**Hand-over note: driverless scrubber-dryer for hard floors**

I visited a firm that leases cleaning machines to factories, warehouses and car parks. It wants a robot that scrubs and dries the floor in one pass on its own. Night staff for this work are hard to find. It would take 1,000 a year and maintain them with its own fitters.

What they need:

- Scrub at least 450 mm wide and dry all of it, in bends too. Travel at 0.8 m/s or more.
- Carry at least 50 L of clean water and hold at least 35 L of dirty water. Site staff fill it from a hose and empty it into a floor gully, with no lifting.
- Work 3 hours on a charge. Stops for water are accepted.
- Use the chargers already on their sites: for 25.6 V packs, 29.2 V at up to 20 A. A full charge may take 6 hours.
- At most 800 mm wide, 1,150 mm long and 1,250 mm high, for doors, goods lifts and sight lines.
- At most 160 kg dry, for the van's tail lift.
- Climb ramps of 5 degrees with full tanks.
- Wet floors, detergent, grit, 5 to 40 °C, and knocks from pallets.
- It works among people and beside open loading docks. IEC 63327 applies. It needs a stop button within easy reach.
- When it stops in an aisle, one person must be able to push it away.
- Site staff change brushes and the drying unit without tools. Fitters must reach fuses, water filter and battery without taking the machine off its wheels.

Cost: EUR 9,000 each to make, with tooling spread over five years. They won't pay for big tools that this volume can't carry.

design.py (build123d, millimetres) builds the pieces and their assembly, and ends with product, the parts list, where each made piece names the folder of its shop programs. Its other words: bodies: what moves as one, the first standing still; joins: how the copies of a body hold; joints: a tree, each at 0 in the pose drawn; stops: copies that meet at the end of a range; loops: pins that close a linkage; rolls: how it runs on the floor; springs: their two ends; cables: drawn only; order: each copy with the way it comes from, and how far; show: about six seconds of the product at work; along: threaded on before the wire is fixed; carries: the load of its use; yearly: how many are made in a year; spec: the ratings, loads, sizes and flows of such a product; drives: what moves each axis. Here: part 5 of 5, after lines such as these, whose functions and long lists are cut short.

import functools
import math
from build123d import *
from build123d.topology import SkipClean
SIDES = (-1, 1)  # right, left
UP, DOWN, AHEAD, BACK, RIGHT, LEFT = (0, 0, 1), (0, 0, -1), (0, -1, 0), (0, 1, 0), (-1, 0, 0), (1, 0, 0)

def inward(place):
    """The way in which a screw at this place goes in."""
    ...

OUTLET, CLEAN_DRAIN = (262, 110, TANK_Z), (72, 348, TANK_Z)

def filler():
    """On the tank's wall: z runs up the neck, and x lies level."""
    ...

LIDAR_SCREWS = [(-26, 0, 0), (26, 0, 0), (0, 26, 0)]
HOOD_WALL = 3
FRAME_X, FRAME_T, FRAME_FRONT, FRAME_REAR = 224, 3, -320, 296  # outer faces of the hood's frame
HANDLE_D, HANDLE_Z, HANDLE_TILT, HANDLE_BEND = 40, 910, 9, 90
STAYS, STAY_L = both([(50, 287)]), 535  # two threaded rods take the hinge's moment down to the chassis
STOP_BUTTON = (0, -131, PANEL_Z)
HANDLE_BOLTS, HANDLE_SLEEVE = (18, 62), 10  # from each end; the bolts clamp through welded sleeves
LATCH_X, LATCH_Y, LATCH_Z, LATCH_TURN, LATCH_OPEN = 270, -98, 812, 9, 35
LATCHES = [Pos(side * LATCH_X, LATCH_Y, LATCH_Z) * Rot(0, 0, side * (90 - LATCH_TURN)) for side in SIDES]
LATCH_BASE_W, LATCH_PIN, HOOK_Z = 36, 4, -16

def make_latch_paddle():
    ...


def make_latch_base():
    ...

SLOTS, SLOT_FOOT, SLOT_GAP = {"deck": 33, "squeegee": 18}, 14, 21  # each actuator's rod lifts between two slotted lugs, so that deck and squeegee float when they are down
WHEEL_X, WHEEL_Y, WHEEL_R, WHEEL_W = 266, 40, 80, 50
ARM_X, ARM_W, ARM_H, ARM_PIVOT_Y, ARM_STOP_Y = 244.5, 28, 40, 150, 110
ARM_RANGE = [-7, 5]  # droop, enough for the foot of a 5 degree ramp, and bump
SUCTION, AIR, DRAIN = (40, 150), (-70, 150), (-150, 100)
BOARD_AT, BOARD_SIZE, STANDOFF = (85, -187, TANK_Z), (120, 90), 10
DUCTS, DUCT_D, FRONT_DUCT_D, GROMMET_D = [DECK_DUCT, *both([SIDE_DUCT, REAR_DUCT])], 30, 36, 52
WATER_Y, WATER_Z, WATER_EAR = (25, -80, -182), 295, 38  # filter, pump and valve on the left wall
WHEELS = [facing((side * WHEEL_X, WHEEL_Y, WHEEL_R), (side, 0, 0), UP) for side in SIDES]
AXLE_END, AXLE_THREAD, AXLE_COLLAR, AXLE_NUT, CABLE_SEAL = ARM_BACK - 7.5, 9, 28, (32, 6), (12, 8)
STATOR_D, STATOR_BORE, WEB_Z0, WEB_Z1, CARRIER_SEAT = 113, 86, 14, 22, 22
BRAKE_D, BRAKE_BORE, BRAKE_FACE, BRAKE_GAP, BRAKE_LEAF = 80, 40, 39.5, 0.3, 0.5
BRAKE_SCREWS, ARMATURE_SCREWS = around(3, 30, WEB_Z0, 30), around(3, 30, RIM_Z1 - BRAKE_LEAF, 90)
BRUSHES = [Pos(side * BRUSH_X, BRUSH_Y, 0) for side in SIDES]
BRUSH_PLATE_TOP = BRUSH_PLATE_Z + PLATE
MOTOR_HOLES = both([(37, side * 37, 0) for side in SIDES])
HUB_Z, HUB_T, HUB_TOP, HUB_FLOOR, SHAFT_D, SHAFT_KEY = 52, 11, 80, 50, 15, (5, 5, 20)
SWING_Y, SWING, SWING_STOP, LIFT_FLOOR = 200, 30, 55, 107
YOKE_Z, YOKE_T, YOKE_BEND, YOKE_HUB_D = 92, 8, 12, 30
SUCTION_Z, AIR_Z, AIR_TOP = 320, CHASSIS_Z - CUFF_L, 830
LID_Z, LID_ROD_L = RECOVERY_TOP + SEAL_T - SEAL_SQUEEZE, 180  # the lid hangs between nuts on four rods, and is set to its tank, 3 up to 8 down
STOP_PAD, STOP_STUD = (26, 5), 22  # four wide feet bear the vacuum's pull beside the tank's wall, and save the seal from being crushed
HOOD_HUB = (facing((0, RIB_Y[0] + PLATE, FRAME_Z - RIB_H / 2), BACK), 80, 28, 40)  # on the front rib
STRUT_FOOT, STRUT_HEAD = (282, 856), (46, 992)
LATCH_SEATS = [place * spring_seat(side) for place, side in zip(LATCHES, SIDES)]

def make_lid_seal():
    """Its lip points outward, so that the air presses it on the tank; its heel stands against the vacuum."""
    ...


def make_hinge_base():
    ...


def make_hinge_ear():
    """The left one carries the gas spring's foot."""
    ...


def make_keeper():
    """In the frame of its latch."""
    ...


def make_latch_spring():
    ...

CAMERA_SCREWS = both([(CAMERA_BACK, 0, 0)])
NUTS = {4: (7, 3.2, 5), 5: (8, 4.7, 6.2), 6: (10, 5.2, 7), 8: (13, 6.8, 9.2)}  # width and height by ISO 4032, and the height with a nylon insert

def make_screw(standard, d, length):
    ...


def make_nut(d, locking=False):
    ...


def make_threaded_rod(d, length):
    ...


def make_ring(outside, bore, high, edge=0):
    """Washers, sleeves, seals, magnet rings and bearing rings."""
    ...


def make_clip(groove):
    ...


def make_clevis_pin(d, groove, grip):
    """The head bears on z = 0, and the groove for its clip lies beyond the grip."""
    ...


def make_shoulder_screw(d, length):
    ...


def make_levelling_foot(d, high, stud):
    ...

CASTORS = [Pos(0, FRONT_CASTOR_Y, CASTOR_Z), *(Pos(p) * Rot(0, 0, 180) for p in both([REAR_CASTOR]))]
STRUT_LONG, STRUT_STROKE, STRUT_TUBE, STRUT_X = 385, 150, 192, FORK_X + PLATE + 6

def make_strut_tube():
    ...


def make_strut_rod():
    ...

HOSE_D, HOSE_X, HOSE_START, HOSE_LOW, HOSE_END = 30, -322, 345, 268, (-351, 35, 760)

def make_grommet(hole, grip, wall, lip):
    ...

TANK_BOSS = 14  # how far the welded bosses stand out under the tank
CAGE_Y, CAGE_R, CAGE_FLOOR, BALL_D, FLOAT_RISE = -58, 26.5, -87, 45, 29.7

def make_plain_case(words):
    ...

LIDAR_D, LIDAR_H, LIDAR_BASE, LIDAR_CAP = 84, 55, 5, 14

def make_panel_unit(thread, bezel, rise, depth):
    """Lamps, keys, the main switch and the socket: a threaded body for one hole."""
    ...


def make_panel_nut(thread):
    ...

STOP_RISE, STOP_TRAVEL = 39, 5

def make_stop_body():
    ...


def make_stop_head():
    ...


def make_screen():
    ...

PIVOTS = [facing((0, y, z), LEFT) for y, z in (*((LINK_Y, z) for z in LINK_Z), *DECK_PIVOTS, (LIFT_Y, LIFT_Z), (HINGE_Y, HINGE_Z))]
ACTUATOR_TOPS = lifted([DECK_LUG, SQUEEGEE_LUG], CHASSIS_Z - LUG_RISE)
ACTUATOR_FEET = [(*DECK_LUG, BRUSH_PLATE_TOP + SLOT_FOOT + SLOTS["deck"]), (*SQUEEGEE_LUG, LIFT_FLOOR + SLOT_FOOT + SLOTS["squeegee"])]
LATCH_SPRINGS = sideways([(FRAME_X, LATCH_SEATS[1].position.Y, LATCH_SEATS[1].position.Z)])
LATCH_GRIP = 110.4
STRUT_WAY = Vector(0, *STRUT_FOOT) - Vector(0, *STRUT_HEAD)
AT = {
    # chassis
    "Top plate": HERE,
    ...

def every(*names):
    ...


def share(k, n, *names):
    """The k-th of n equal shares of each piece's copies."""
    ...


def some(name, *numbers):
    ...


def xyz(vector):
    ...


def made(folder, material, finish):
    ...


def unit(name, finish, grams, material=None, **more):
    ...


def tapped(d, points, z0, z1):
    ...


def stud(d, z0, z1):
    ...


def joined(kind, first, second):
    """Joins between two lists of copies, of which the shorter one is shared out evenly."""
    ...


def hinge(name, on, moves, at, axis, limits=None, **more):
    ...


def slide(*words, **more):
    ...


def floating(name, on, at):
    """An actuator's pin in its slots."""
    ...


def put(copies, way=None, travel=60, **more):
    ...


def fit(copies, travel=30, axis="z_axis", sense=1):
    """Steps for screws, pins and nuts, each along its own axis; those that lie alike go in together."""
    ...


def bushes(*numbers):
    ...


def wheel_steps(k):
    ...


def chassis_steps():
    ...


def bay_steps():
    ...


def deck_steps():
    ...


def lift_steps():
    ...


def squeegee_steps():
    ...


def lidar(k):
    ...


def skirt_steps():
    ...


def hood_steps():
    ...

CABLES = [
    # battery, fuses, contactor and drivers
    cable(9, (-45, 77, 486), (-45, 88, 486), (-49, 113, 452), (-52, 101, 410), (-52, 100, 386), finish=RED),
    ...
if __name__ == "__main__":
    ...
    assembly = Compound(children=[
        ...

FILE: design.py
        *[place * make_lid_seal() for place in AT["Lid seal"]],  # Lid seal
        *[place * make_hinge_base() for place in AT["Hinge base"]],  # Hinge base
        *[place * make_hinge_ear() for place in AT["Hinge ear"]],  # Hinge ear
        *[place * make_threaded_rod(8, STAY_L) for place in AT["Hinge stay"]],  # Hinge stay
        *[place * make_nut(8) for place in AT["Stay nut"]],  # Stay nut
        *[place * make_nut(8, True) for place in AT["Stay lock nut"]],  # Stay lock nut
        *[place * make_latch_paddle() for place in AT["Latch paddle"]],  # Latch paddle
        *[place * make_latch_base() for place in AT["Latch base"]],  # Latch base
        *[place * make_keeper() for place in AT["Keeper"]],  # Keeper
        *[place * make_latch_spring() for place in AT["Latch spring"]],  # Latch spring
        *[place * make_clevis_pin(LATCH_PIN, 3.2, LATCH_GRIP) for place in AT["Latch pin"]],  # Latch pin
        *[place * make_clip(3.2) for place in AT["Latch clip"]],  # Latch clip
        *[place * make_screw("ISO4762", 4, 10) for place in AT["Latch spring screw"]],  # Latch spring screw
        *[place * make_nut(4, True) for place in AT["Latch spring nut"]],  # Latch spring nut
        *[place * make_screw("ISO4762", 5, 14) for place in AT["Latch base screw"]],  # Latch base screw
        *[place * make_nut(5, True) for place in AT["Latch base nut"]],  # Latch base nut
        *[place * make_screw("ISO7380", 6, 10) for place in AT["Keeper screw"]],  # Keeper screw
        *[place * make_screw("ISO7380", 6, 12) for place in AT["Hinge screw"]],  # Hinge screw
        *[place * make_strut_tube() for place in AT["Gas spring tube"]],  # Gas spring tube
        *[place * make_strut_rod() for place in AT["Gas spring rod"]],  # Gas spring rod
        *[place * make_shoulder_screw(8, 12) for place in AT["Strut bolt"]],  # Strut bolt
        *[place * make_nut(6) for place in AT["Strut nut"]],  # Strut nut
        *[place * make_screw("ISO4762", 8, 35) for place in AT["Strut head bolt"]],  # Strut head bolt
        *[place * make_nut(8) for place in AT["Strut head nut"]],  # Strut head nut
        *[place * make_nut(8, True) for place in AT["Strut lock nut"]],  # Strut lock nut
        *[place * make_ring(HANDLE_SLEEVE, 6.4, HANDLE_D) for place in AT["Handle sleeve"]],  # Handle sleeve
        *[place * make_screw("ISO7380", 6, 50) for place in AT["Handle bolt"]],  # Handle bolt
        *[place * make_nut(6, True) for place in AT["Handle nut"]],  # Handle nut
        *[place * make_threaded_rod(8, LID_ROD_L) for place in AT["Lid rod"]],  # Lid rod
        *[place * make_nut(8) for place in AT["Lid nut"]],  # Lid nut
        *[place * make_levelling_foot(*STOP_PAD, STOP_STUD) for place in AT["Lid stop screw"]],  # Lid stop screw
        *[place * make_nut(6) for place in AT["Lid stop nut"]],  # Lid stop nut
        *[place * make_ring(14, 8.7, 1) for place in AT["Lid washer"]],  # Lid washer
        *[place * make_screw("TAPPING", 4.2, 16) for place in AT["Panel screw"]],  # Panel screw
        *[place * make_screw("ISO4762", 4, 25) for place in AT["Top lidar screw"]],  # Top lidar screw
        *[place * make_screw("TAPPING", 4.2, 16) for place in AT["Band screw"]],  # Band screw
        *[place * make_screw("TAPPING", 2.9, 13) for place in AT["Light screw"]],  # Light screw
        *[place * make_screw("ISO4762", 5, 8) for place in AT["Cheek screw"]],  # Cheek screw
        *[place * make_screw("ISO4762", 5, 8) for place in AT["Rear cover screw"]],  # Rear cover screw
        *[place * make_screw("TAPPING", 2.9, 9.5) for place in AT["Visor camera screw"]],  # Visor camera screw
        *[place * make_screen() for place in AT["Screen"]],  # Screen
        *[place * make_screw("TAPPING", 2.9, 9.5) for place in AT["Screen screw"]],  # Screen screw
        *[place * make_plain_case(HOOD_HUB) for place in AT["Hood hub"]],  # Hood hub
        *[place * make_screw("ISO4762", 5, 10) for place in AT["Hood hub screw"]],  # Hood hub screw
        *[place * make_stop_body() for place in AT["Stop button body"]],  # Stop button body
        *[place * make_stop_head() for place in AT["Stop button head"]],  # Stop button head
        *[place * make_grommet(12.4, 7, FRAME_T + HOOD_WALL, 2) for place in AT["Cable grommet"]],  # Cable grommet
        *[place * make_panel_unit(16, 22, 3, 26) for place in AT["Key"]],  # Key
        *[place * make_panel_nut(16) for place in AT["Key nut"]],  # Key nut
    ])

STEEL, STAINLESS, SHEET_ALLOY, BAR_ALLOY = "mild steel S235", "stainless steel 304", "aluminium 5052-H32", "aluminium 6061-T6"
GREY, DECK_GREY, POWDER, BEAM_PAINT, BUSH = "#5e5e5e plastic", "#727272 plastic", "#262626 paint", "#484c52 paint", "#4c4c4c plastic"
HUB_MOTOR = "outer-rotor frameless motor 124 x 22, 24 V 250 W, 9 N m, Hall sensors"
BRAKE = "permanent magnet brake 16 N m, 24 V, 80 x 23, armature on a leaf spring"
ENCODER = "magnetic encoder ring and reader 60, bore 50, 4096 steps"
CASTOR = "twin-wheel swivel castor 80 x 50, top plate 98 x 84, 120 kg"
BRUSH_MOTOR = "planetary gear motor 80 mm, 24 V 150 W, 12 to 1, 250 rpm, 5 N m"
BRUSH = "disc brush 10 inch, polypropylene bristles, with steel catch ring"
ACTUATOR = "electric linear actuator 24 V, 750 N, 12 mm/s, stroke 60, adjustable end switches"
STRUT = "gas spring 8/18 with flat eyes, 385 long, stroke 150, 500 N, damped at both ends"
FLOAT = "float shut-off for 40 mm pipe, with 45 mm ball"
LIDAR = "3D lidar 84 x 55, 24 V 8 W, Ethernet"
SONAR = "sealed ultrasonic probe 40 kHz, 20 mm, in a silicone sleeve"
STOP = "emergency stop button 22 mm, 34 mm head, twist release, 2 NC"
HANDS = list(enumerate(("right", "left")))
CASTOR_NAMES = list(enumerate(("front castor", "right castor", "left castor")))
HANGING = {"deck float.slide": 0, "squeegee float.slide": 0}
DECK_RANGE, LIFT_RANGE = [-25, 35], [-8, 26]  # the actuators' end switches are set to these; the deck follows its bristles from 36 down to 11

product = {
    "name": "Autonomous floor scrubbing robot",
    "yearly": 1000,
    "pieces": {
        "Top plate": made("top_plate", STEEL, POWDER),
        "Side wall": made("side_wall", STEEL, POWDER),
        "Bulkhead": made("bulkhead", STEEL, POWDER),
        "Cross beam": made("cross_beam", STEEL, POWDER),
        "Lift ear": made("lift_ear", STEEL, POWDER),
        "Spring seat": made("spring_seat", STEEL, POWDER),
        "Wheel ear": made("wheel_ear", STEEL, POWDER),
        "Link cheek": made("link_cheek", STEEL, POWDER),
        "Nose plate": made("nose_plate", STEEL, POWDER),
        "Bumper carrier": made("bumper_carrier", STEEL, POWDER),
        "Nose bracket": made("nose_bracket", STEEL, POWDER),
        "Nose bar": made("nose_bar", STEEL, POWDER),
        "Sensor bracket": made("sensor_bracket", STEEL, POWDER),
        "Castor bracket": made("castor_bracket", STEEL, POWDER),
        "Side bracket": made("side_bracket", STEEL, POWDER),
        "Skirt bracket": made("skirt_bracket", STEEL, POWDER),
        "Lug": made("lug", STEEL, POWDER),
        "Slotted lug": made("slotted_lug", STEEL, POWDER),
        "Deck lug": made("deck_lug", STEEL, POWDER),
        "Safety edge": unit("foam safety bumper 50 x 28 with rubber skin, 625 long, moulded to its curve, yields 30, normally closed", "#4a4a4a rubber", 330, "foam"),
        "Castor plate": unit(CASTOR, "zinc steel", 450),
        "Castor fork": unit(CASTOR, "zinc steel", 320),
        "Castor wheel": unit(CASTOR, "#8c8c8c rubber", 380, "TPU"),
        "Castor bolt": {"bought": "ISO4762 M8x20"},
        "Castor nut": {"bought": "ISO7040 M8"},
        "Drop sensor": unit("time-of-flight distance sensor 24 V, 32 x 20 x 12, to 1.5 m, 10 ms", "black plastic", 25),
        "Drop sensor screw": {"bought": "ISO4762 M3x16"},
        "Axle": made("axle", "steel C45", "zinc steel"),
        "Stator carrier": made("stator_carrier", BAR_ALLOY, "aluminium"),
        "Rim": made("rim", STEEL, "zinc steel"),
        "Inner cover": made("inner_cover", BAR_ALLOY, "aluminium"),
        "Outer cover": made("outer_cover", BAR_ALLOY, "aluminium"),
        "Tyre": made("tyre", "rubber NR", "#9a9a9a rubber"),
        "Wheel arm": made("wheel_arm", STEEL, "zinc steel"),
        "Wheel spring": made("wheel_spring", "spring steel", "blackened steel"),
        "Stator": unit(HUB_MOTOR, "copper", 850),
        "Magnet ring": unit(HUB_MOTOR, "nickel", 300),
        "Brake": unit(BRAKE, "blackened steel", 480, threads=tapped(4, BRAKE_SCREWS, WEB_Z1, WEB_Z1 + 8)),
        "Brake armature": unit(BRAKE, "zinc steel", 125),
        "Brake leaf": unit(BRAKE, "steel", 12),
        "Encoder ring": unit(ENCODER, "blackened steel", 16),
        "Encoder reader": unit(ENCODER, "black plastic", 5),
        "Inboard bearing inner ring": {"bought": "BEARING 6805"},
        "Inboard bearing outer ring": {"bought": "BEARING 6805"},
        "Outboard bearing inner ring": {"bought": "BEARING 6902"},
        "Outboard bearing outer ring": {"bought": "BEARING 6902"},
        "Shaft seal": unit("radial shaft seal 25 x 35 x 7, NBR", "black rubber", 6, "rubber NBR"),
        "Cover seal": {"bought": "ORING 121x1.5"},
        "Cable seal": unit("sealing insert 12 x 8 for an 8 mm cable, NBR", "black rubber", 1, "rubber NBR"),
        "Bearing shim": unit("precision shim ring 15 x 19 x 0.75, chosen in steps of 0.05", "steel", 0.6, "spring steel"),
        "Axle nut": unit("slotted lock nut KM4, M20 x 1, DIN 981", "zinc steel", 19, threads=tapped(20, [(0, 0, 0)], 0, AXLE_NUT[1])),
        "Axle key": unit("parallel key 6 x 6 x 20, DIN 6885 A", "steel", 5),
        "Carrier key": unit("parallel key 6 x 6 x 14, DIN 6885 A", "steel", 4),
        "Brake screw": {"bought": "ISO10642 M4x12"},
        "Armature screw": {"bought": "ISO7380 M4x6"},
        "Reader screw": {"bought": "ISO7380 M3x8"},
        "Rim screw": {"bought": "ISO10642 M4x12"},
        "Axle set screw": {"bought": "ISO4026 M8x8"},
        "Arm stop screw": {"bought": "ISO4762 M8x10"},
        "Lower spring screw": {"bought": "ISO4762 M8x10"},
        "Upper spring screw": {"bought": "ISO4762 M8x16"},
        "Spring nut": {"bought": "ISO7040 M8"},
        "Arm bush": unit("flanged plain bush 10 x 12 x 10, flange 18, plastic", BUSH, 1, "acetal (POM)"),
        "Arm pin": unit("grooved clevis pin 10 x 42.5", "zinc steel", 30),
        "Arm clip": {"bought": "DIN6799 8"},
        "Brush plate": made("brush_plate", STEEL, POWDER),
        "Deck cheek": made("deck_cheek", STEEL, POWDER),
        "Shroud": made("shroud", "ABS", "#b4b4b6 plastic"),
        "Link": made("link", STEEL, POWDER),
        "Brush hub": made("brush_hub", BAR_ALLOY, "aluminium"),
        "Pivot pin": made("pivot_pin", STAINLESS, "stainless steel"),
        "Pivot bush": unit("flanged plain bush 10 x 12 x 7, flange 18, plastic", BUSH, 1, "acetal (POM)"),
        "Pivot clip": {"bought": "DIN6799 8"},
        "Brush motor": unit(BRUSH_MOTOR, "black paint", 3000, threads=tapped(6, MOTOR_HOLES, 0, 8)),
        "Brush shaft": unit(BRUSH_MOTOR, "steel", 110, threads=tapped(6, [(0, 0, 0)], HUB_FLOOR + 1, HUB_FLOOR + 17)),
        "Shaft key": unit("parallel key 5 x 5 x 20, DIN 6885 A", "steel", 4),
        "Hub washer": unit("shaft end washer M6, 22 x 3, stainless", "stainless steel", 8),
        "Hub screw": {"bought": "ISO4762 M6x16 A2", "finish": "stainless steel"},
        "Drive pin": {"bought": "ISO2338 8x20"},
        "Brush magnet": {"bought": "MAGNET 15x5"},
        "Brush": unit(BRUSH, "#d4d4d6 plastic", 700, "PP"),
        "Brush ring": unit(BRUSH, "zinc steel", 70, STEEL),
        "Motor screw": {"bought": "ISO4762 M6x12 A2", "finish": "stainless steel"},
        "Shroud screw": {"bought": "ISO7380 M5x8 A2", "finish": "stainless steel"},
        "Nozzle": unit("hose nozzle M8 for 10 mm hose, with a 1.5 mm metering jet, brass", "brass", 22, threads=stud(8, 0, -16)),
        "Actuator": unit(ACTUATOR, "aluminium", 680),
        "Actuator rod": unit(ACTUATOR, "chrome", 210),
        "Actuator pin": unit("grooved clevis pin 6 x 20", "zinc steel", 6),
        "Slot pin": unit("grooved clevis pin 6 x 32", "zinc steel", 9),
        "Actuator clip": {"bought": "DIN6799 5"},
        "Lift arm": made("lift_arm", STEEL, POWDER),
        "Swing boss": made("swing_boss", STEEL, POWDER),
        "Yoke": made("yoke", STEEL, POWDER),
        "Yoke hub": made("yoke_hub", STEEL, POWDER),
        "Beam": made("beam", STAINLESS, BEAM_PAINT),
        "Front strip": made("front_strip", STAINLESS, BEAM_PAINT),
        "Rear strip": made("rear_strip", STAINLESS, BEAM_PAINT),
        "Front strap": made("front_strap", STAINLESS, BEAM_PAINT),
        "Rear strap": made("rear_strap", STAINLESS, BEAM_PAINT),
        "Front blade": made("front_blade", "rubber NR", "#b5693a rubber"),
        "Rear blade": made("rear_blade", "rubber NR", "#b5693a rubber"),
        "Channel roof": made("channel_roof", STAINLESS, BEAM_PAINT),
        "Suction stub": made("suction_stub", STAINLESS, BEAM_PAINT),
        "Knob post": made("knob_post", STAINLESS, "stainless steel"),
        "Roller post": made("roller_post", STAINLESS, "stainless steel"),
        "Yoke bush": unit("flanged plain bush 16 x 18 x 12, flange 24, plastic", BUSH, 1, "acetal (POM)"),
        "Swing bolt": unit("shoulder screw 16 x 60, M12, ISO 7379, stainless", "stainless steel", 140, threads=stud(12, -4, -18)),
        "Swing stop screw": {"bought": "ISO4762 M8x16"},
        "Swing nut": {"bought": "ISO7040 M8"},
        "Front blade screw": {"bought": "ISO7380 M5x10 A2", "finish": "stainless steel"},
        "Rear blade screw": {"bought": "ISO7380 M5x10 A2", "finish": "stainless steel"},
        "Knob sleeve": unit("stainless spacer sleeve M8 x 40, outside 22", "stainless steel", 100),
        "Star knob": unit("four-lobed knob 46, M8x60 stainless stud", "black plastic", 48, threads=stud(8, 0, -60)),
        "Fender roller": unit("fender roller 98 x 16, bore 10, non-marking", "#b0b0b0 plastic", 110, "PP"),
        "Roller knob": unit("four-lobed knob 25, M5x10 stainless stud", "black plastic", 6, threads=stud(5, 0, -10)),
        "Tail wheel": unit("plain wheel 50 x 15, bore 8, polyurethane", "#8c8c8c rubber", 32, "TPU"),
        "Tail axle": unit("shoulder screw 8 x 16, M6, ISO 7379, stainless", "stainless steel", 13, threads=stud(6, -2.6, -11)),
        "Tail nut": {"bought": "ISO7040 M6", "finish": "stainless steel"},
        "Clean tank": made("clean_tank", "HDPE", "#b9cdee plastic"),
        "Recovery tank": made("recovery_tank", "HDPE", "#5a5a5a plastic"),
        "Shelf": made("shelf", SHEET_ALLOY, "aluminium"),
        "Pillar": made("pillar", BAR_ALLOY, "aluminium"),
        "Suction pipe": made("suction_pipe", STAINLESS, "stainless steel"),
        "Air pipe": made("air_pipe", STAINLESS, "stainless steel"),
        "Basket": made("basket", "PP-GF30", "#d0d0d0 plastic"),  # filled, so that it sinks
        "Bay collar": made("bay_collar", "foam", "black foam"),
        "Gutter tail": unit("flanged push-in hose tail 16 mm, PP", "black plastic", 3, "PP"),
        "Foot insert": unit("flush spin-weld insert M8 x 16, HDPE with a blind brass thread", "white plastic", 11, "HDPE", threads=tapped(8, [(0, 0, 0)], 0, -14)),
        "Tank insert": unit("flush spin-weld insert M6 x 13, HDPE with a blind brass thread", "white plastic", 5, "HDPE", threads=tapped(6, [(0, 0, 0)], 0, -11)),
        "Tank boss": unit("spin-weld boss M16 x 1, HDPE", "white plastic", 7, "HDPE", threads=tapped(16, [(0, 0, 0)], -TANK_BOSS, -3)),
        "Drain boss": unit("spin-weld boss M22 x 1.5, HDPE", "white plastic", 10, "HDPE", threads=tapped(22, [(0, 0, 0)], -TANK_BOSS, -3)),
        "Tank bolt": {"bought": "ISO4762 M8x16"},
        "Pillar screw": {"bought": "ISO4762 M6x16"},
        "Shelf screw": {"bought": "ISO10642 M6x16"},
        "Tank pin": unit("locating pin 8 x 4.5 with M6x8 stud, stainless", "stainless steel", 3, threads=stud(6, 0, -8)),
        "Grommet": unit("tank grommet for 40 mm pipe, EPDM", "black rubber", 16, "rubber EPDM"),
        "Pipe cuff": unit("rubber cuff 40 x 46 x 18, EPDM", "black rubber", 10, "rubber EPDM"),
        "Drain spigot": unit("spin-weld tail pipe 24 x 250, HDPE", "black plastic", 39, "HDPE"),
        "Pipe sleeve": unit("spin-weld standpipe 52 x 3, 221 long, HDPE", "black plastic", 99, "HDPE"),
        "Drain hose": unit("drain hose 30 x 23, EPDM, 730 long", "#202020 rubber", 220, "rubber EPDM", tube=HOSE_D),
        "Hose clamp": unit("ear clamp 30 mm, stainless", "stainless steel", 6),
        "Hose cap": unit("drain hose cap 30 mm, EPDM", "#202020 rubber", 25, "rubber EPDM"),
        "Hose clip": unit("snap clip for 30 mm hose, nylon", "black plastic", 4, "PA6"),
        "Clip screw": {"bought": "ISO7380 M6x10"},
        "Filler plug": unit("filler cap for a 56 mm bore, with vent, EPDM", "black rubber", 42, "rubber EPDM"),
        "Filler neck": unit("weld-in filler neck 64 x 4, 45 degrees, HDPE", "white plastic", 52, "HDPE"),
        "Level sensor": unit("optical level sensor 24 V, M16 x 1 with O-ring, 44 long", "black plastic", 20, threads=stud(16, 0, -10)),
        "Level probe": unit("optical level sensor 24 V, M16 x 1 with O-ring, 100 long", "black plastic", 26, threads=stud(16, 0, -10)),
        "Probe nut": unit("panel nut M16 x 1, plastic", "black plastic", 2, threads=tapped(16, [(0, 0, 0)], 0, 4)),
        "Float cage": unit(FLOAT, "#d0d0d0 plastic", 110, "PP"),
        "Float ball": unit(FLOAT, "white plastic", 9, "PP"),
        "Blower": unit("bypass vacuum blower 24 V 400 W, 18 kPa, 136 mm", "zinc steel", 2100),
        "Blower screw": {"bought": "ISO4762 M5x10"},
        "Outlet valve": unit("angle ball valve, M16 x 1 with O-ring, swivelling 10 mm barb", "nickel", 120, threads=stud(16, -TANK_BOSS, -4)),
        "Drain valve": unit("ball valve, M22 x 1.5 with O-ring, 15 bore, 20 mm barb", "nickel", 170, threads=stud(22, -TANK_BOSS, -4)),
        "Water filter": unit("inline water filter, 80 mesh, 10 mm barbs", "#d0d0d0 plastic", 90),
        "Water pump": unit("diaphragm pump 24 V 20 W, 2 L/min", "black plastic", 520),
        "Solenoid valve": unit("solenoid valve 24 V 5 W, normally closed, two outlets", "brass", 210),
        "Water gear screw": {"bought": "ISO4762 M5x10"},
        "Battery": unit("LiFePO4 battery 25.6 V 106 Ah with protection board and thermistor", "#30343a paint", 22400),
        "Computer": unit("fanless navigation computer 24 V 30 W, Ethernet, USB, CAN, IMU", "black paint", 1200),
        "Wheel driver": unit("dual brushless motor driver 24 V, 2 x 30 A peak, electronic fuses, CAN, inputs for quick stop, forward stop and brake release", "aluminium", 450),
        "Brush driver": unit("motor driver 24 V, 2 x 15 A for brushes and 25 A for blower, electronic fuses, CAN", "aluminium", 450),
        "Safety relay": unit("two-channel safety relay 24 V, four inputs, contacts delayed by 0.5 s, forward-stop output", "yellow plastic", 190),
        "Contactor": unit("sealed contactor 24 V coil, 100 A", "black plastic", 190),
        "Fuse block": unit("covered distribution block with a bolted 100 A fuse", "black plastic", 130),
        "Fuse box": unit("sealed box for four blade fuses, 32 V, with snap lid", "black plastic", 90),
        "Release battery": unit("sealed LiFePO4 backup battery 25.6 V 1.5 Ah, with charger and blocking diode", "black plastic", 500),
        "Sonar driver": unit("ultrasonic ranging unit for four 40 kHz probes, 24 V 1 W, UART", "black plastic", 60),
        "Duct grommet": unit("open cable grommet for a 30 mm hole, EPDM", "black rubber", 4, "rubber EPDM"),
        "Front grommet": unit("open cable grommet for a 36 mm hole, EPDM", "black rubber", 5, "rubber EPDM"),
        "Gutter grommet": unit("open grommet for a 22 mm hole, EPDM", "black rubber", 2, "rubber EPDM"),
        "Control board": made("control_board", "FR4", "green plastic"),
        "Standoff": unit("hexagon standoff M3 x 10, male-female, 5.5 across flats, brass", "brass", 2, threads=[*stud(3, 0, -6), *tapped(3, [(0, 0, 0)], STANDOFF, 3)]),
        "Board screw": {"bought": "ISO7380 M3x6"},
        "Case screw": {"bought": "ISO4762 M5x10"},
        "Fuse box washer": {"bought": "ISO7089 M5"},
        "Front shell": made("front_shell", "ABS", GREY),
        "Right cover": made("right_cover", "ABS", GREY),
        "Left cover": made("left_cover", "ABS", GREY),
        "Rear skirt": made("rear_skirt", "ABS", GREY),
        "Nose screw": {"bought": "ISO4762 M5x45"},
        "Slot screw": {"bought": "ISO4762 M5x20"},
        "Side screw": {"bought": "ISO10642 M5x14"},
        "Cover screw": {"bought": "ISO10642 M5x10"},
        "Skirt screw": {"bought": "ISO7380 M5x10"},
        "Lidar base": unit(LIDAR, "#5a5a5a paint", 120, threads=tapped(4, LIDAR_SCREWS, 0, LIDAR_BASE)),
        "Lidar window": unit(LIDAR, "#1673d0 plastic", 260),
        "Lidar cap": unit(LIDAR, "aluminium", 110),
        "Low lidar screw": {"bought": "ISO4762 M4x8"},
        "Camera": unit("depth camera 80 x 18 x 16, USB 3", "#181818 plastic", 60, threads=tapped(3, CAMERA_SCREWS, 0, 6)),
        "Camera plate": made("camera_plate", STAINLESS, "stainless steel"),
        "Camera angle": made("camera_angle", STAINLESS, "stainless steel"),
        "Camera screw": {"bought": "ISO7380 M3x6"},
        "Low camera screw": {"bought": "TAPPING 2.9x9.5"},
        "Nose camera screw": {"bought": "ISO7380 M3x6"},
        "Sonar": unit(SONAR, "#202020 plastic", 9),
        "Sonar sleeve": unit(SONAR, "#202020 rubber", 3, "silicone"),
        "Lamp": unit("white LED lamp 24 V 2 W, 22 mm hole", "white plastic", 18, threads=stud(22, 0, -21)),
        "Main switch": unit("main switch 22 mm with key, 24 V 10 A", "black plastic", 55, threads=stud(22, 0, -20)),
        "Charging socket": unit("charging socket 22 mm with cap, 30 V 20 A", "black plastic", 35, threads=stud(22, 0, -20)),
        "Brake release": unit("selector switch 22 mm, three changeover poles, 24 V 10 A", "black plastic", 50, threads=stud(22, 0, -20)),
        "Panel nut": unit("panel nut M22 x 1.5, plastic", "black plastic", 3, threads=tapped(22, [(0, 0, 0)], 0, 4)),
        "Hood frame": made("hood_frame", SHEET_ALLOY, "aluminium"),
        "Hood rib": made("hood_rib", SHEET_ALLOY, "aluminium"),
        "Hood arm": made("hood_arm", SHEET_ALLOY, "aluminium"),
        "Clinch nut": {"bought": "CLINCH M5"},
        "Top deck": made("top_deck", "ABS", DECK_GREY),
        "Control panel": made("control_panel", "ABS", DECK_GREY),
        "Visor": made("visor", "ABS", DECK_GREY),
        "Band": made("band", "PC", "#101010 plastic"),
        "Rear cover": made("rear_cover", "ABS", "#101010 plastic"),
        "Right cheek": made("right_cheek", "ABS", DECK_GREY),
        "Left cheek": made("left_cheek", "ABS", DECK_GREY),
        "Right inset": made("right_inset", "ABS", "#a3aac0 plastic"),
        "Left inset": made("left_inset", "ABS", "#a3aac0 plastic"),
        "Right diffuser": made("right_diffuser", "PC", "white plastic"),
        "Left diffuser": made("left_diffuser", "PC", "white plastic"),
        "Light board": made("light_board", "FR4", "white plastic"),
        "Handle": made("handle", STEEL, "#858585 paint"),
        "Lid": made("lid", SHEET_ALLOY, "aluminium"),
        "Lid seal": unit("self-adhesive EPDM lip profile 14 x 16, 60 Shore A, 1270 long, ends bonded", "black rubber", 125, "rubber EPDM"),
        "Hinge base": made("hinge_base", STEEL, POWDER),
        "Hinge ear": made("hinge_ear", STEEL, POWDER),
        "Hinge stay": {"bought": "ROD M8x535"},
        "Stay nut": {"bought": "ISO4032 M8"},
        "Stay lock nut": {"bought": "ISO7040 M8"},
        "Latch paddle": made("latch_paddle", "PA6-GF30", "#f07f2a plastic"),
        "Latch base": made("latch_base", "PA6-GF30", "black plastic"),
        "Keeper": made("keeper", STAINLESS, "stainless steel"),
        "Latch spring": made("latch_spring", STAINLESS, "stainless steel"),
        "Latch pin": unit("grooved clevis pin 4 x 110, stainless", "stainless steel", 11),
        "Latch clip": {"bought": "DIN6799 3.2"},
        "Latch spring screw": {"bought": "ISO4762 M4x10"},
        "Latch spring nut": {"bought": "ISO10511 M4"},
        "Latch base screw": {"bought": "ISO4762 M5x14"},
        "Latch base nut": {"bought": "ISO7040 M5"},
        "Keeper screw": {"bought": "ISO7380 M6x10 A2", "finish": "stainless steel"},
        "Hinge screw": {"bought": "ISO7380 M6x12"},
        "Gas spring tube": unit(STRUT, "black paint", 140),
        "Gas spring rod": unit(STRUT, "chrome", 95),
        "Strut bolt": unit("shoulder screw 8 x 12, M6, ISO 7379, 12.9", "blackened steel", 12, threads=stud(6, -2.6, -11)),
        "Strut nut": unit("hexagon weld nut M6, DIN 929", "steel", 3, STEEL, threads=tapped(6, [(0, 0, 0)], 0, NUTS[6][1])),
        "Strut head bolt": {"bought": "ISO4762 M8x35"},
        "Strut head nut": {"bought": "ISO4032 M8"},
        "Strut lock nut": {"bought": "ISO7040 M8"},
        "Handle sleeve": unit("steel spacer tube 10 x 6.4 x 40", "#858585 paint", 15, STEEL),
        "Handle bolt": {"bought": "ISO7380 M6x50"},
        "Handle nut": {"bought": "ISO7040 M6"},
        "Lid rod": {"bought": "ROD M8x180", "finish": "stainless steel"},
        "Lid nut": {"bought": "ISO4032 M8", "finish": "stainless steel"},
        "Lid stop screw": unit("levelling foot 26, M6x22 stainless stud, nylon pad", "black plastic", 9, threads=stud(6, 0, -STOP_STUD)),
        "Lid stop nut": {"bought": "ISO4032 M6", "finish": "stainless steel"},
        "Lid washer": unit("bonded seal M8, 8.7 x 14 x 1, nitrile on stainless steel", "stainless steel", 0.6),
        "Panel screw": {"bought": "TAPPING 4.2x16"},
        "Top lidar screw": {"bought": "ISO4762 M4x25"},
        "Band screw": {"bought": "TAPPING 4.2x16"},
        "Light screw": {"bought": "TAPPING 2.9x13"},
        "Cheek screw": {"bought": "ISO4762 M5x8"},
        "Rear cover screw": {"bought": "ISO4762 M5x8"},
        "Visor camera screw": {"bought": "TAPPING 2.9x9.5"},
        "Screen": unit("touch screen 10.1 inch, 24 V, HDMI and USB", "#15171c plastic", 560),
        "Screen screw": {"bought": "TAPPING 2.9x9.5"},
        "Hood hub": unit("USB 3 hub with I/O module 24 V, 4 inputs and 2 outputs of 0.5 A", "black paint", 140),
        "Hood hub screw": {"bought": "ISO4762 M5x10"},
        "Stop button body": unit(STOP, "#e8a21c plastic", 42, threads=stud(22, 0, -13)),
        "Stop button head": unit(STOP, "#c01818 plastic", 9),
        "Cable grommet": unit("cable grommet for a 12 mm hole, EPDM", "black rubber", 1, "rubber EPDM"),
        "Key": unit("sealed push button 16 mm, 1 NO", "black plastic", 14, threads=stud(16, 0, -20)),
        "Key nut": unit("panel nut M16 x 1, plastic", "black plastic", 2, threads=tapped(16, [(0, 0, 0)], 0, 4)),
    },
    "bodies": {
        "frame": ["Top plate-1"],
        **{f"{hand} arm": share(k, 2, "Wheel arm", "Axle", "Stator carrier", "Stator", "Brake", "Encoder reader", "Inboard bearing inner ring", "Outboard bearing inner ring", "Bearing shim", "Cable seal", "Axle nut", "Axle key", "Carrier key", "Brake screw", "Reader screw", "Axle set screw", "Arm stop screw", "Lower spring screw", "Arm bush") for k, hand in HANDS},
        **{f"{hand} wheel": share(k, 2, "Rim", "Tyre", "Inner cover", "Outer cover", "Magnet ring", "Brake leaf", "Encoder ring", "Inboard bearing outer ring", "Outboard bearing outer ring", "Shaft seal", "Cover seal", "Armature screw", "Rim screw") for k, hand in HANDS},
        **{f"{hand} armature": share(k, 2, "Brake armature") for k, hand in HANDS},
        **{f"{name} fork": share(k, 3, "Castor fork") for k, name in CASTOR_NAMES},
        **{f"{name} wheel": share(k, 3, "Castor wheel") for k, name in CASTOR_NAMES},
        "lower link": ["Link-1", *bushes(1, 3)],
        "upper link": ["Link-2", *bushes(2, 4)],
        "brush deck": [*every("Brush plate", "Deck cheek", "Shroud", "Shroud screw", "Brush motor", "Motor screw", "Nozzle"), *every("Deck lug"), *some("Pivot pin", 3, 4), *some("Pivot clip", 5, 6, 7, 8)],
        **{f"{hand} brush": share(k, 2, "Brush shaft", "Brush hub", "Shaft key", "Hub washer", "Hub screw", "Drive pin", "Brush magnet", "Brush", "Brush ring") for k, hand in HANDS},
        "deck actuator": ["Actuator-1"],
        "deck rod": ["Actuator rod-1"],
        "deck pin": ["Slot pin-1", "Actuator clip-3"],
        "lift arm": [*every("Lift arm", "Swing boss", "Swing bolt", "Swing nut", "Swing stop screw"), *every("Slotted lug"), *bushes(5)],
        "squeegee actuator": ["Actuator-2"],
        "squeegee rod": ["Actuator rod-2"],
        "squeegee pin": ["Slot pin-2", "Actuator clip-4"],
        "squeegee": every("Yoke", "Yoke hub", "Yoke bush", "Beam", "Front strip", "Rear strip", "Front strap", "Rear strap", "Front blade", "Rear blade", "Channel roof", "Suction stub", "Knob post", "Roller post", "Front blade screw", "Rear blade screw", "Knob sleeve", "Star knob", "Roller knob", "Tail axle", "Tail nut"),
        **{f"{hand} roller": share(k, 2, "Fender roller") for k, hand in HANDS},
        **{f"{hand} tail wheel": share(k, 2, "Tail wheel") for k, hand in HANDS},
        "hood": [
            *every("Hood frame", "Hood rib", "Hood arm", "Top deck", "Control panel", "Visor", "Band", "Rear cover", "Right cheek", "Left cheek", "Right inset", "Left inset", "Right diffuser", "Left diffuser", "Light board", "Handle", "Handle sleeve", "Lid", "Lid seal"),
            *every("Latch base", "Latch pin", "Latch clip", "Cable grommet", "Latch spring", "Screen", "Stop button body", "Key", "Key nut", "Camera angle", "Handle bolt", "Lid washer", "Level probe", "Strut head bolt"),
            *every(*(f"{name} nut" for name in ("Clinch", "Handle", "Latch base", "Latch spring", "Lid stop", "Probe", "Strut head", "Strut lock"))),
            *every(*(f"{name} screw" for name in ("Latch spring", "Latch base", "Hood hub", "Lid stop", "Panel", "Top lidar", "Band", "Light", "Cheek", "Rear cover", "Visor camera", "Screen"))),
            *every("Lid rod", "Lid nut", "Hood hub"), *bushes(6), *lidar(2), *share(2, 3, "Camera", "Camera screw"), "Panel nut-6",
        ],
        "gas spring rod": ["Gas spring rod-1"],
        "gas spring tube": ["Gas spring tube-1"],
        **{f"{hand} latch": share(k, 2, "Latch paddle") for k, hand in HANDS},
        "float": ["Float ball-1"],
        "stop button": ["Stop button head-1"],
    },
    "joins": [
        # MIG welds; TIG on the squeegee and the hood's frame; inserts, bosses and spigot are spin-welded into the tanks
        # screws without a lock nut go into metal with thread locker
        *joined("weld", ["Top plate-1"], every("Side wall", "Bulkhead", "Cross beam", "Link cheek", "Nose bracket", "Castor bracket", "Skirt bracket", "Sensor bracket", "Lug")),
        *(join for name in ("Bulkhead", "Cross beam", "Nose plate", "Spring seat", "Side bracket", "Castor bracket") for join in joined("weld", every("Side wall"), every(name))),
        *joined("weld", every("Spring seat"), every("Wheel ear")),
        *joined("weld", ["Bulkhead-1"], every("Lift ear")),
        *(join for name in ("Nose plate", "Nose bar", "Cross beam") for join in joined("weld", every(name), every("Link cheek"))),
        ["Nose plate-1", "Bumper carrier-1", "weld"],
        *joined("weld", ["Brush plate-1"], [*every("Deck cheek"), *every("Deck lug")]),
        *joined("weld", ["Lift arm-1"], ["Swing boss-1", *every("Slotted lug")]),
        ["Yoke-1", "Yoke hub-1", "weld"],
        *joined("weld", ["Beam-1"], every("Front strip", "Rear strip", "Suction stub", "Knob post", "Roller post")),
        *joined("weld", ["Channel roof-1"], every("Front strip", "Rear strip")),
        *joined("weld", ["Hood frame-1"], every("Hood rib", "Hood arm")),
        *(join for arm in every("Hood arm") for join in joined("weld", [arm], every("Hood rib"))),
        *joined("weld", ["Hinge base-1"], every("Hinge ear")),
        ["Hinge ear-2", "Strut nut-1", "weld"],
        *joined("weld", ["Handle-1"], every("Handle sleeve")),
        *joined("weld", ["Clean tank-1"], every("Foot insert", "Tank boss", "Drain boss", "Filler neck")),
        *joined("weld", ["Clean tank-1"] * 9 + ["Recovery tank-1"] * 4, every("Tank insert")),
        *joined("weld", ["Recovery tank-1"], every("Drain spigot", "Pipe sleeve")),
        *(join for a, b in (("Axle", "Stator carrier"), ("Axle", "Cable seal"), ("Inner cover", "Inboard bearing outer ring"), ("Outer cover", "Outboard bearing outer ring"), ("Inner cover", "Shaft seal"), ("Wheel arm", "Arm bush"), ("Yoke hub", "Yoke bush"), ("Filler neck", "Filler plug"), ("Front shell", "Sonar sleeve"), ("Top plate", "Front grommet"), ("Top plate", "Gutter grommet"), ("Hood frame", "Cable grommet"), ("Hood frame", "Clinch nut"), ("Drain spigot", "Drain hose"), ("Drain hose", "Hose cap")) for join in joined("press", every(a), every(b))),
        *joined("press", ["Link-1", "Link-2", "Link-1", "Link-2", "Lift arm-1"], bushes(1, 2, 3, 4, 5)),
        *joined("press", every("Hood arm"), bushes(6)),
        *joined("press", every("Top plate", "Suction pipe"), every("Grommet")),
        *joined("press", ["Air pipe-1"] * 3 + ["Suction pipe-1"], every("Pipe cuff")),
        *joined("press", [*every("Blower", "Float cage"), *some("Pipe sleeve", 2, 1)], every("Pipe cuff")),
        *joined("press", every("Clean tank", "Gutter tail"), every("Bay collar")),
        *joined("press", ["Top plate-1"] * len(DUCTS) + ["Side wall-2", *every("Link cheek")], every("Duct grommet")),
        # the safety edge, the lid's seal and the insets are stuck on with foam tape
        *(join for a, b in (("Stator carrier", "Stator"), ("Rim", "Magnet ring"), ("Rim", "Tyre"), ("Inner cover", "Encoder ring"), ("Brush hub", "Drive pin"), ("Brush hub", "Brush magnet"), ("Bumper carrier", "Safety edge"), ("Lid", "Lid seal"), ("Right cheek", "Right inset"), ("Left cheek", "Left inset")) for join in joined("glue", every(a), every(b))),
        *joined("magnet", every("Brush ring"), every("Brush magnet")),
        *joined("clamp", ["Drain hose-1"], every("Hose clamp", "Hose clip")),
        ["Basket-1", "Recovery tank-1", "rests"],
        ["Recovery tank-1", "Shelf-1", "rests"],  # on its pins, and the shut hood holds it down
    ],
    "joints": [
        *(hinge(f"{hand} suspension", "frame", f"{hand} arm", (SIDES[k] * ARM_X, ARM_PIVOT_Y, WHEEL_R), RIGHT, ARM_RANGE) for k, hand in HANDS),
        *(hinge(f"{hand} wheel", f"{hand} arm", f"{hand} wheel", (WHEELS[k] * Pos(0, 0, WHEEL_W / 2)).position, LEFT) for k, hand in HANDS),
        *(slide(f"{hand} brake", f"{hand} wheel", f"{hand} armature", (WHEELS[k] * Pos(0, 0, BRAKE_FACE + BRAKE_GAP)).position, inward(WHEELS[k]), [0, BRAKE_GAP], holds_by=share(k, 2, "Brake armature", "Brake leaf")) for k, hand in HANDS),
        *(hinge(f"{name} swivel", "frame", f"{name} fork", CASTORS[k].position, UP) for k, name in CASTOR_NAMES),

        *(hinge(f"{name} wheel", f"{name} fork", f"{name} wheel", AT["Castor wheel"][k].position, LEFT) for k, name in CASTOR_NAMES),
        hinge("deck actuator swing", "frame", "deck actuator", ACTUATOR_TOPS[0], LEFT),
        slide("deck lift", "deck actuator", "deck rod", ACTUATOR_FEET[0], UP, DECK_RANGE, after={"deck float.slide": 0}),
        hinge("lower link", "frame", "lower link", PIVOTS[0].position, LEFT),
        hinge("upper link", "frame", "upper link", PIVOTS[1].position, LEFT),
        hinge("deck pivot", "lower link", "brush deck", PIVOTS[2].position, LEFT),
        # the actuators lift at the top of the slots; on the floor the pins run down them, and deck and squeegee press by their own weight
        floating("deck", "brush deck", ACTUATOR_FEET[0]),
        *(hinge(f"{hand} brush", "brush deck", f"{hand} brush", BRUSHES[k].position + Vector(0, 0, BRUSH_PLATE_TOP), UP) for k, hand in HANDS),
        hinge("squeegee actuator swing", "frame", "squeegee actuator", ACTUATOR_TOPS[1], LEFT),
        slide("squeegee lift", "squeegee actuator", "squeegee rod", ACTUATOR_FEET[1], UP, LIFT_RANGE, after={"squeegee float.slide": 0}),
        hinge("lift arm", "frame", "lift arm", PIVOTS[4].position, LEFT),
        floating("squeegee", "lift arm", ACTUATOR_FEET[1]),
        # the drag of the floor turns the squeegee
        hinge("squeegee swing", "lift arm", "squeegee", (0, SWING_Y, YOKE_Z), UP, [-SWING, SWING], holds_by="load"),
        *(hinge(f"{hand} roller", "squeegee", f"{hand} roller", AT["Fender roller"][k].position, UP) for k, hand in HANDS),
        *(hinge(f"{hand} tail wheel", "squeegee", f"{hand} tail wheel", AT["Tail wheel"][k].position, LEFT) for k, hand in HANDS),
        hinge("hood", "frame", "hood", PIVOTS[5].position, RIGHT, [0, 90], after={f"{hand} latch": LATCH_OPEN for k, hand in HANDS}),
        hinge("gas spring swing", "frame", "gas spring rod", (STRUT_X, *STRUT_FOOT), LEFT),
        # it holds by its gas, not by friction
        slide("gas spring", "gas spring rod", "gas spring tube", (STRUT_X, *STRUT_HEAD), -STRUT_WAY.normalized(), holds_by=["Gas spring tube-1", "Gas spring rod-1"]),
        *(hinge(f"{hand} latch", "hood", f"{hand} latch", LATCHES[k].position, -LATCHES[k].x_axis.direction, [0, LATCH_OPEN]) for k, hand in HANDS),
        slide("float", "frame", "float", AT["Float ball"][0].position, UP, [0, FLOAT_RISE], holds_by="load"),
        slide("stop button", "hood", "stop button", STOP_BUTTON, DOWN, [0, STOP_TRAVEL], holds_by=["Stop button head-1", "Stop button body-1"]),
    ],
    "loops": [
        {"between": ["upper link", "brush deck"], "at": xyz(PIVOTS[3].position), "axis": xyz(LEFT)},
        {"between": ["deck rod", "deck pin"], "at": xyz(ACTUATOR_FEET[0]), "axis": xyz(LEFT)},
        {"between": ["squeegee rod", "squeegee pin"], "at": xyz(ACTUATOR_FEET[1]), "axis": xyz(LEFT)},
        {"between": ["gas spring tube", "hood"], "at": [STRUT_X, *STRUT_HEAD], "axis": xyz(LEFT)},
    ],
    "stops": [
        *({"joint": f"{hand} suspension", "at": angle, "between": share(k, 2, "Arm stop screw", "Side wall")} for k, hand in HANDS for angle in ARM_RANGE),
        *({"joint": "squeegee swing", "at": side * SWING, "between": ["Swing stop screw-1", "Yoke-1"]} for side in SIDES),
        *({"joint": f"{hand} latch", "at": angle, "between": share(k, 2, "Latch paddle", "Latch base")} for k, hand in HANDS for angle in (0, LATCH_OPEN)),
        *({"joint": f"{name} float.slide", "at": end, "between": [f"Slot pin-{k + 1}", lug]} for k, (name, lug) in enumerate((("deck", "Deck lug-1"), ("squeegee", "Slotted lug-1"))) for end in (0, SLOTS[name])),
        *({"joint": "hood", "at": 0, "between": [screw, "Recovery tank-1"]} for screw in every("Lid stop screw")),
        *({"joint": "hood", "at": 90, "between": [arm, "Hinge base-1"]} for arm in every("Hood arm")),
    ],
    "springs": [
        *({"copy": f"Wheel spring-{k + 1}", "from": [f"{hand} arm", xyz(AT["Lower spring screw"][k].position)], "to": ["frame", xyz(AT["Upper spring screw"][k].position)]} for k, hand in HANDS),
        *({"copy": f"Latch spring-{k + 1}", "from": ["hood", xyz(LATCH_SPRINGS[k].position)], "to": [f"{hand} latch", xyz(LATCH_SEATS[k].position)]} for k, hand in HANDS),
    ],
    "drives": [
        *({"joint": f"{hand} wheel", "by": share(k, 2, "Stator", "Magnet ring"), "rated": 9, "peak": 25, "speed": 720, "brake": True} for k, hand in HANDS),
        *({"joint": f"{hand} brush", "by": share(k, 2, "Brush motor", "Brush shaft"), "rated": 5, "peak": 12, "speed": 1500} for k, hand in HANDS),
        # the actuators have no brake: their screws lock themselves
        *({"joint": joint, "by": share(k, 2, "Actuator", "Actuator rod"), "rated": 750, "peak": 900, "speed": 12, "brake": True} for k, joint in enumerate(("deck lift", "squeegee lift"))),
    ],
    "rolls": {"along": xyz(AHEAD), "wheels": [*([f"{hand} wheel", f"Tyre-{k + 1}"] for k, hand in HANDS), *([f"{name} wheel", f"Castor wheel-{k + 1}"] for k, name in CASTOR_NAMES)]},
    "carries": [{"on": ["Clean tank-1"], "newtons": 610}, {"on": ["Recovery tank-1"], "newtons": 380}],  # brim-full of clean water; dirty water to the float
    # Supply: the battery gives 25.6 V (29.2 V full) through a bolted 100 A fuse; the main switch wakes it. The blade fuses sit in the fuse box at the back.
    #   charging socket, 30 A fuse and leads of 4 mm²
    #   live rail, 5 A fuse: safety relay with both drop sensors; computer (lidars, cameras, screen, and the hood's hub for keys, light bars,
    #     upper camera and dirty water level)
    #   drive rail, through the contactor, 25 A at work and 110 A for seconds: wheel driver (both hub motors, 30 A peak each, with Hall
    #     sensors, encoders and brakes in one cable each) and brush driver (both brush motors, 15 A peak each, and the blower, 16 A)
    #   control rail, from the drive rail through a 10 A fuse and the selector: control board (both actuators, limited to 3 A each; behind resettable fuses
    #     the pump, valve, lamps, sonar driver and clean water level; CAN to the computer and the drivers)
    #   stop circuit: the stop button feeds the safety relay on two channels. It has the wheel driver brake at once, and drops the
    #     contactor 0.5 s later: every motor is cut off, the valve shuts and the brakes close (400 N, twice the pull of a 5 degree ramp)
    #   forward stop: the safety edge and the drop sensors stop the wheels through the same relay, and then let them back off at 0.2 m/s,
    #     over floor already driven. The lidars slow the robot to 0.1 m/s before the edge can touch
    #   brake release, 10 A fuse on the live rail: one pole of the selector at the back changes from the contactor's coil over to both brakes,
    #     the other changes the control board over from the drive rail, which stays dead. The board raises deck and squeegee, so that
    #     the robot can be pushed. A third pole closes the release battery in, which feeds both when the main battery is flat. It is
    #     charged from the live rail, and its diode keeps it from feeding back
    # Service: fuses and drain valve through the rear skirt's port, water filter through the left cover. To change the battery, the recovery tank has to lift off its pins, and then the shelf off its pillars; how the drain hose and the suction hose come free for that is still open.
    "cables": CABLES,
    "order": [
        *chassis_steps(),
        *bay_steps(),
        *(put(share(k, 3, "Castor plate", "Castor fork", "Castor wheel"), DOWN) for k, name in CASTOR_NAMES),
        put(every("Drop sensor"), AHEAD),
        *fit(every("Castor bolt", "Drop sensor screw"), 22),
        *fit(every("Castor nut"), 14),
        *deck_steps(),
        *wheel_steps(0),
        *wheel_steps(1),
        *lift_steps(),
        *skirt_steps(),
        *squeegee_steps(),
        *hood_steps(),
        *(put(share(k, 2, "Brush", "Brush ring"), DOWN) for k, hand in HANDS),
    ],
    "show": [
        {"move": {"deck lift": DECK_RANGE[1], "squeegee lift": LIFT_RANGE[1], **HANGING}, "seconds": 0.8},
        {"light": True, "move": {"deck lift": 0, "squeegee lift": 0, **HANGING}, "seconds": 0.8},
        {"move": {"roll": 500, "right brush": 1080, "left brush": -1080, "squeegee swing": 18}, "seconds": 1.6, "steady": True},
        {"move": {"roll": 900, "right brush": 2160, "left brush": -2160, "squeegee swing": 0}, "seconds": 1.3, "steady": True},
        {"move": {f"{hand} latch": LATCH_OPEN for k, hand in HANDS}, "seconds": 0.4},
        {"move": {"hood": 90}, "seconds": 1.3},
    ],
    "spec": {
        "grams": 144000,
        "volts": 25.6,
        "watts": 650,  # scrubbing, with the blower at 300 W
        "run_hours": 3,
        "flows": [
            {"of": "water", "bar": 0.05, "in": xyz(filler().position), "out": [OUTLET[0], OUTLET[1] - 17, WATER_Z], "bore": 5},
            {"of": "air", "bar": 0.18, "in": [*SUCTION, SUCTION_Z + 5], "out": [*AIR, AIR_Z + 5], "bore": 20},
        ],
    },
}
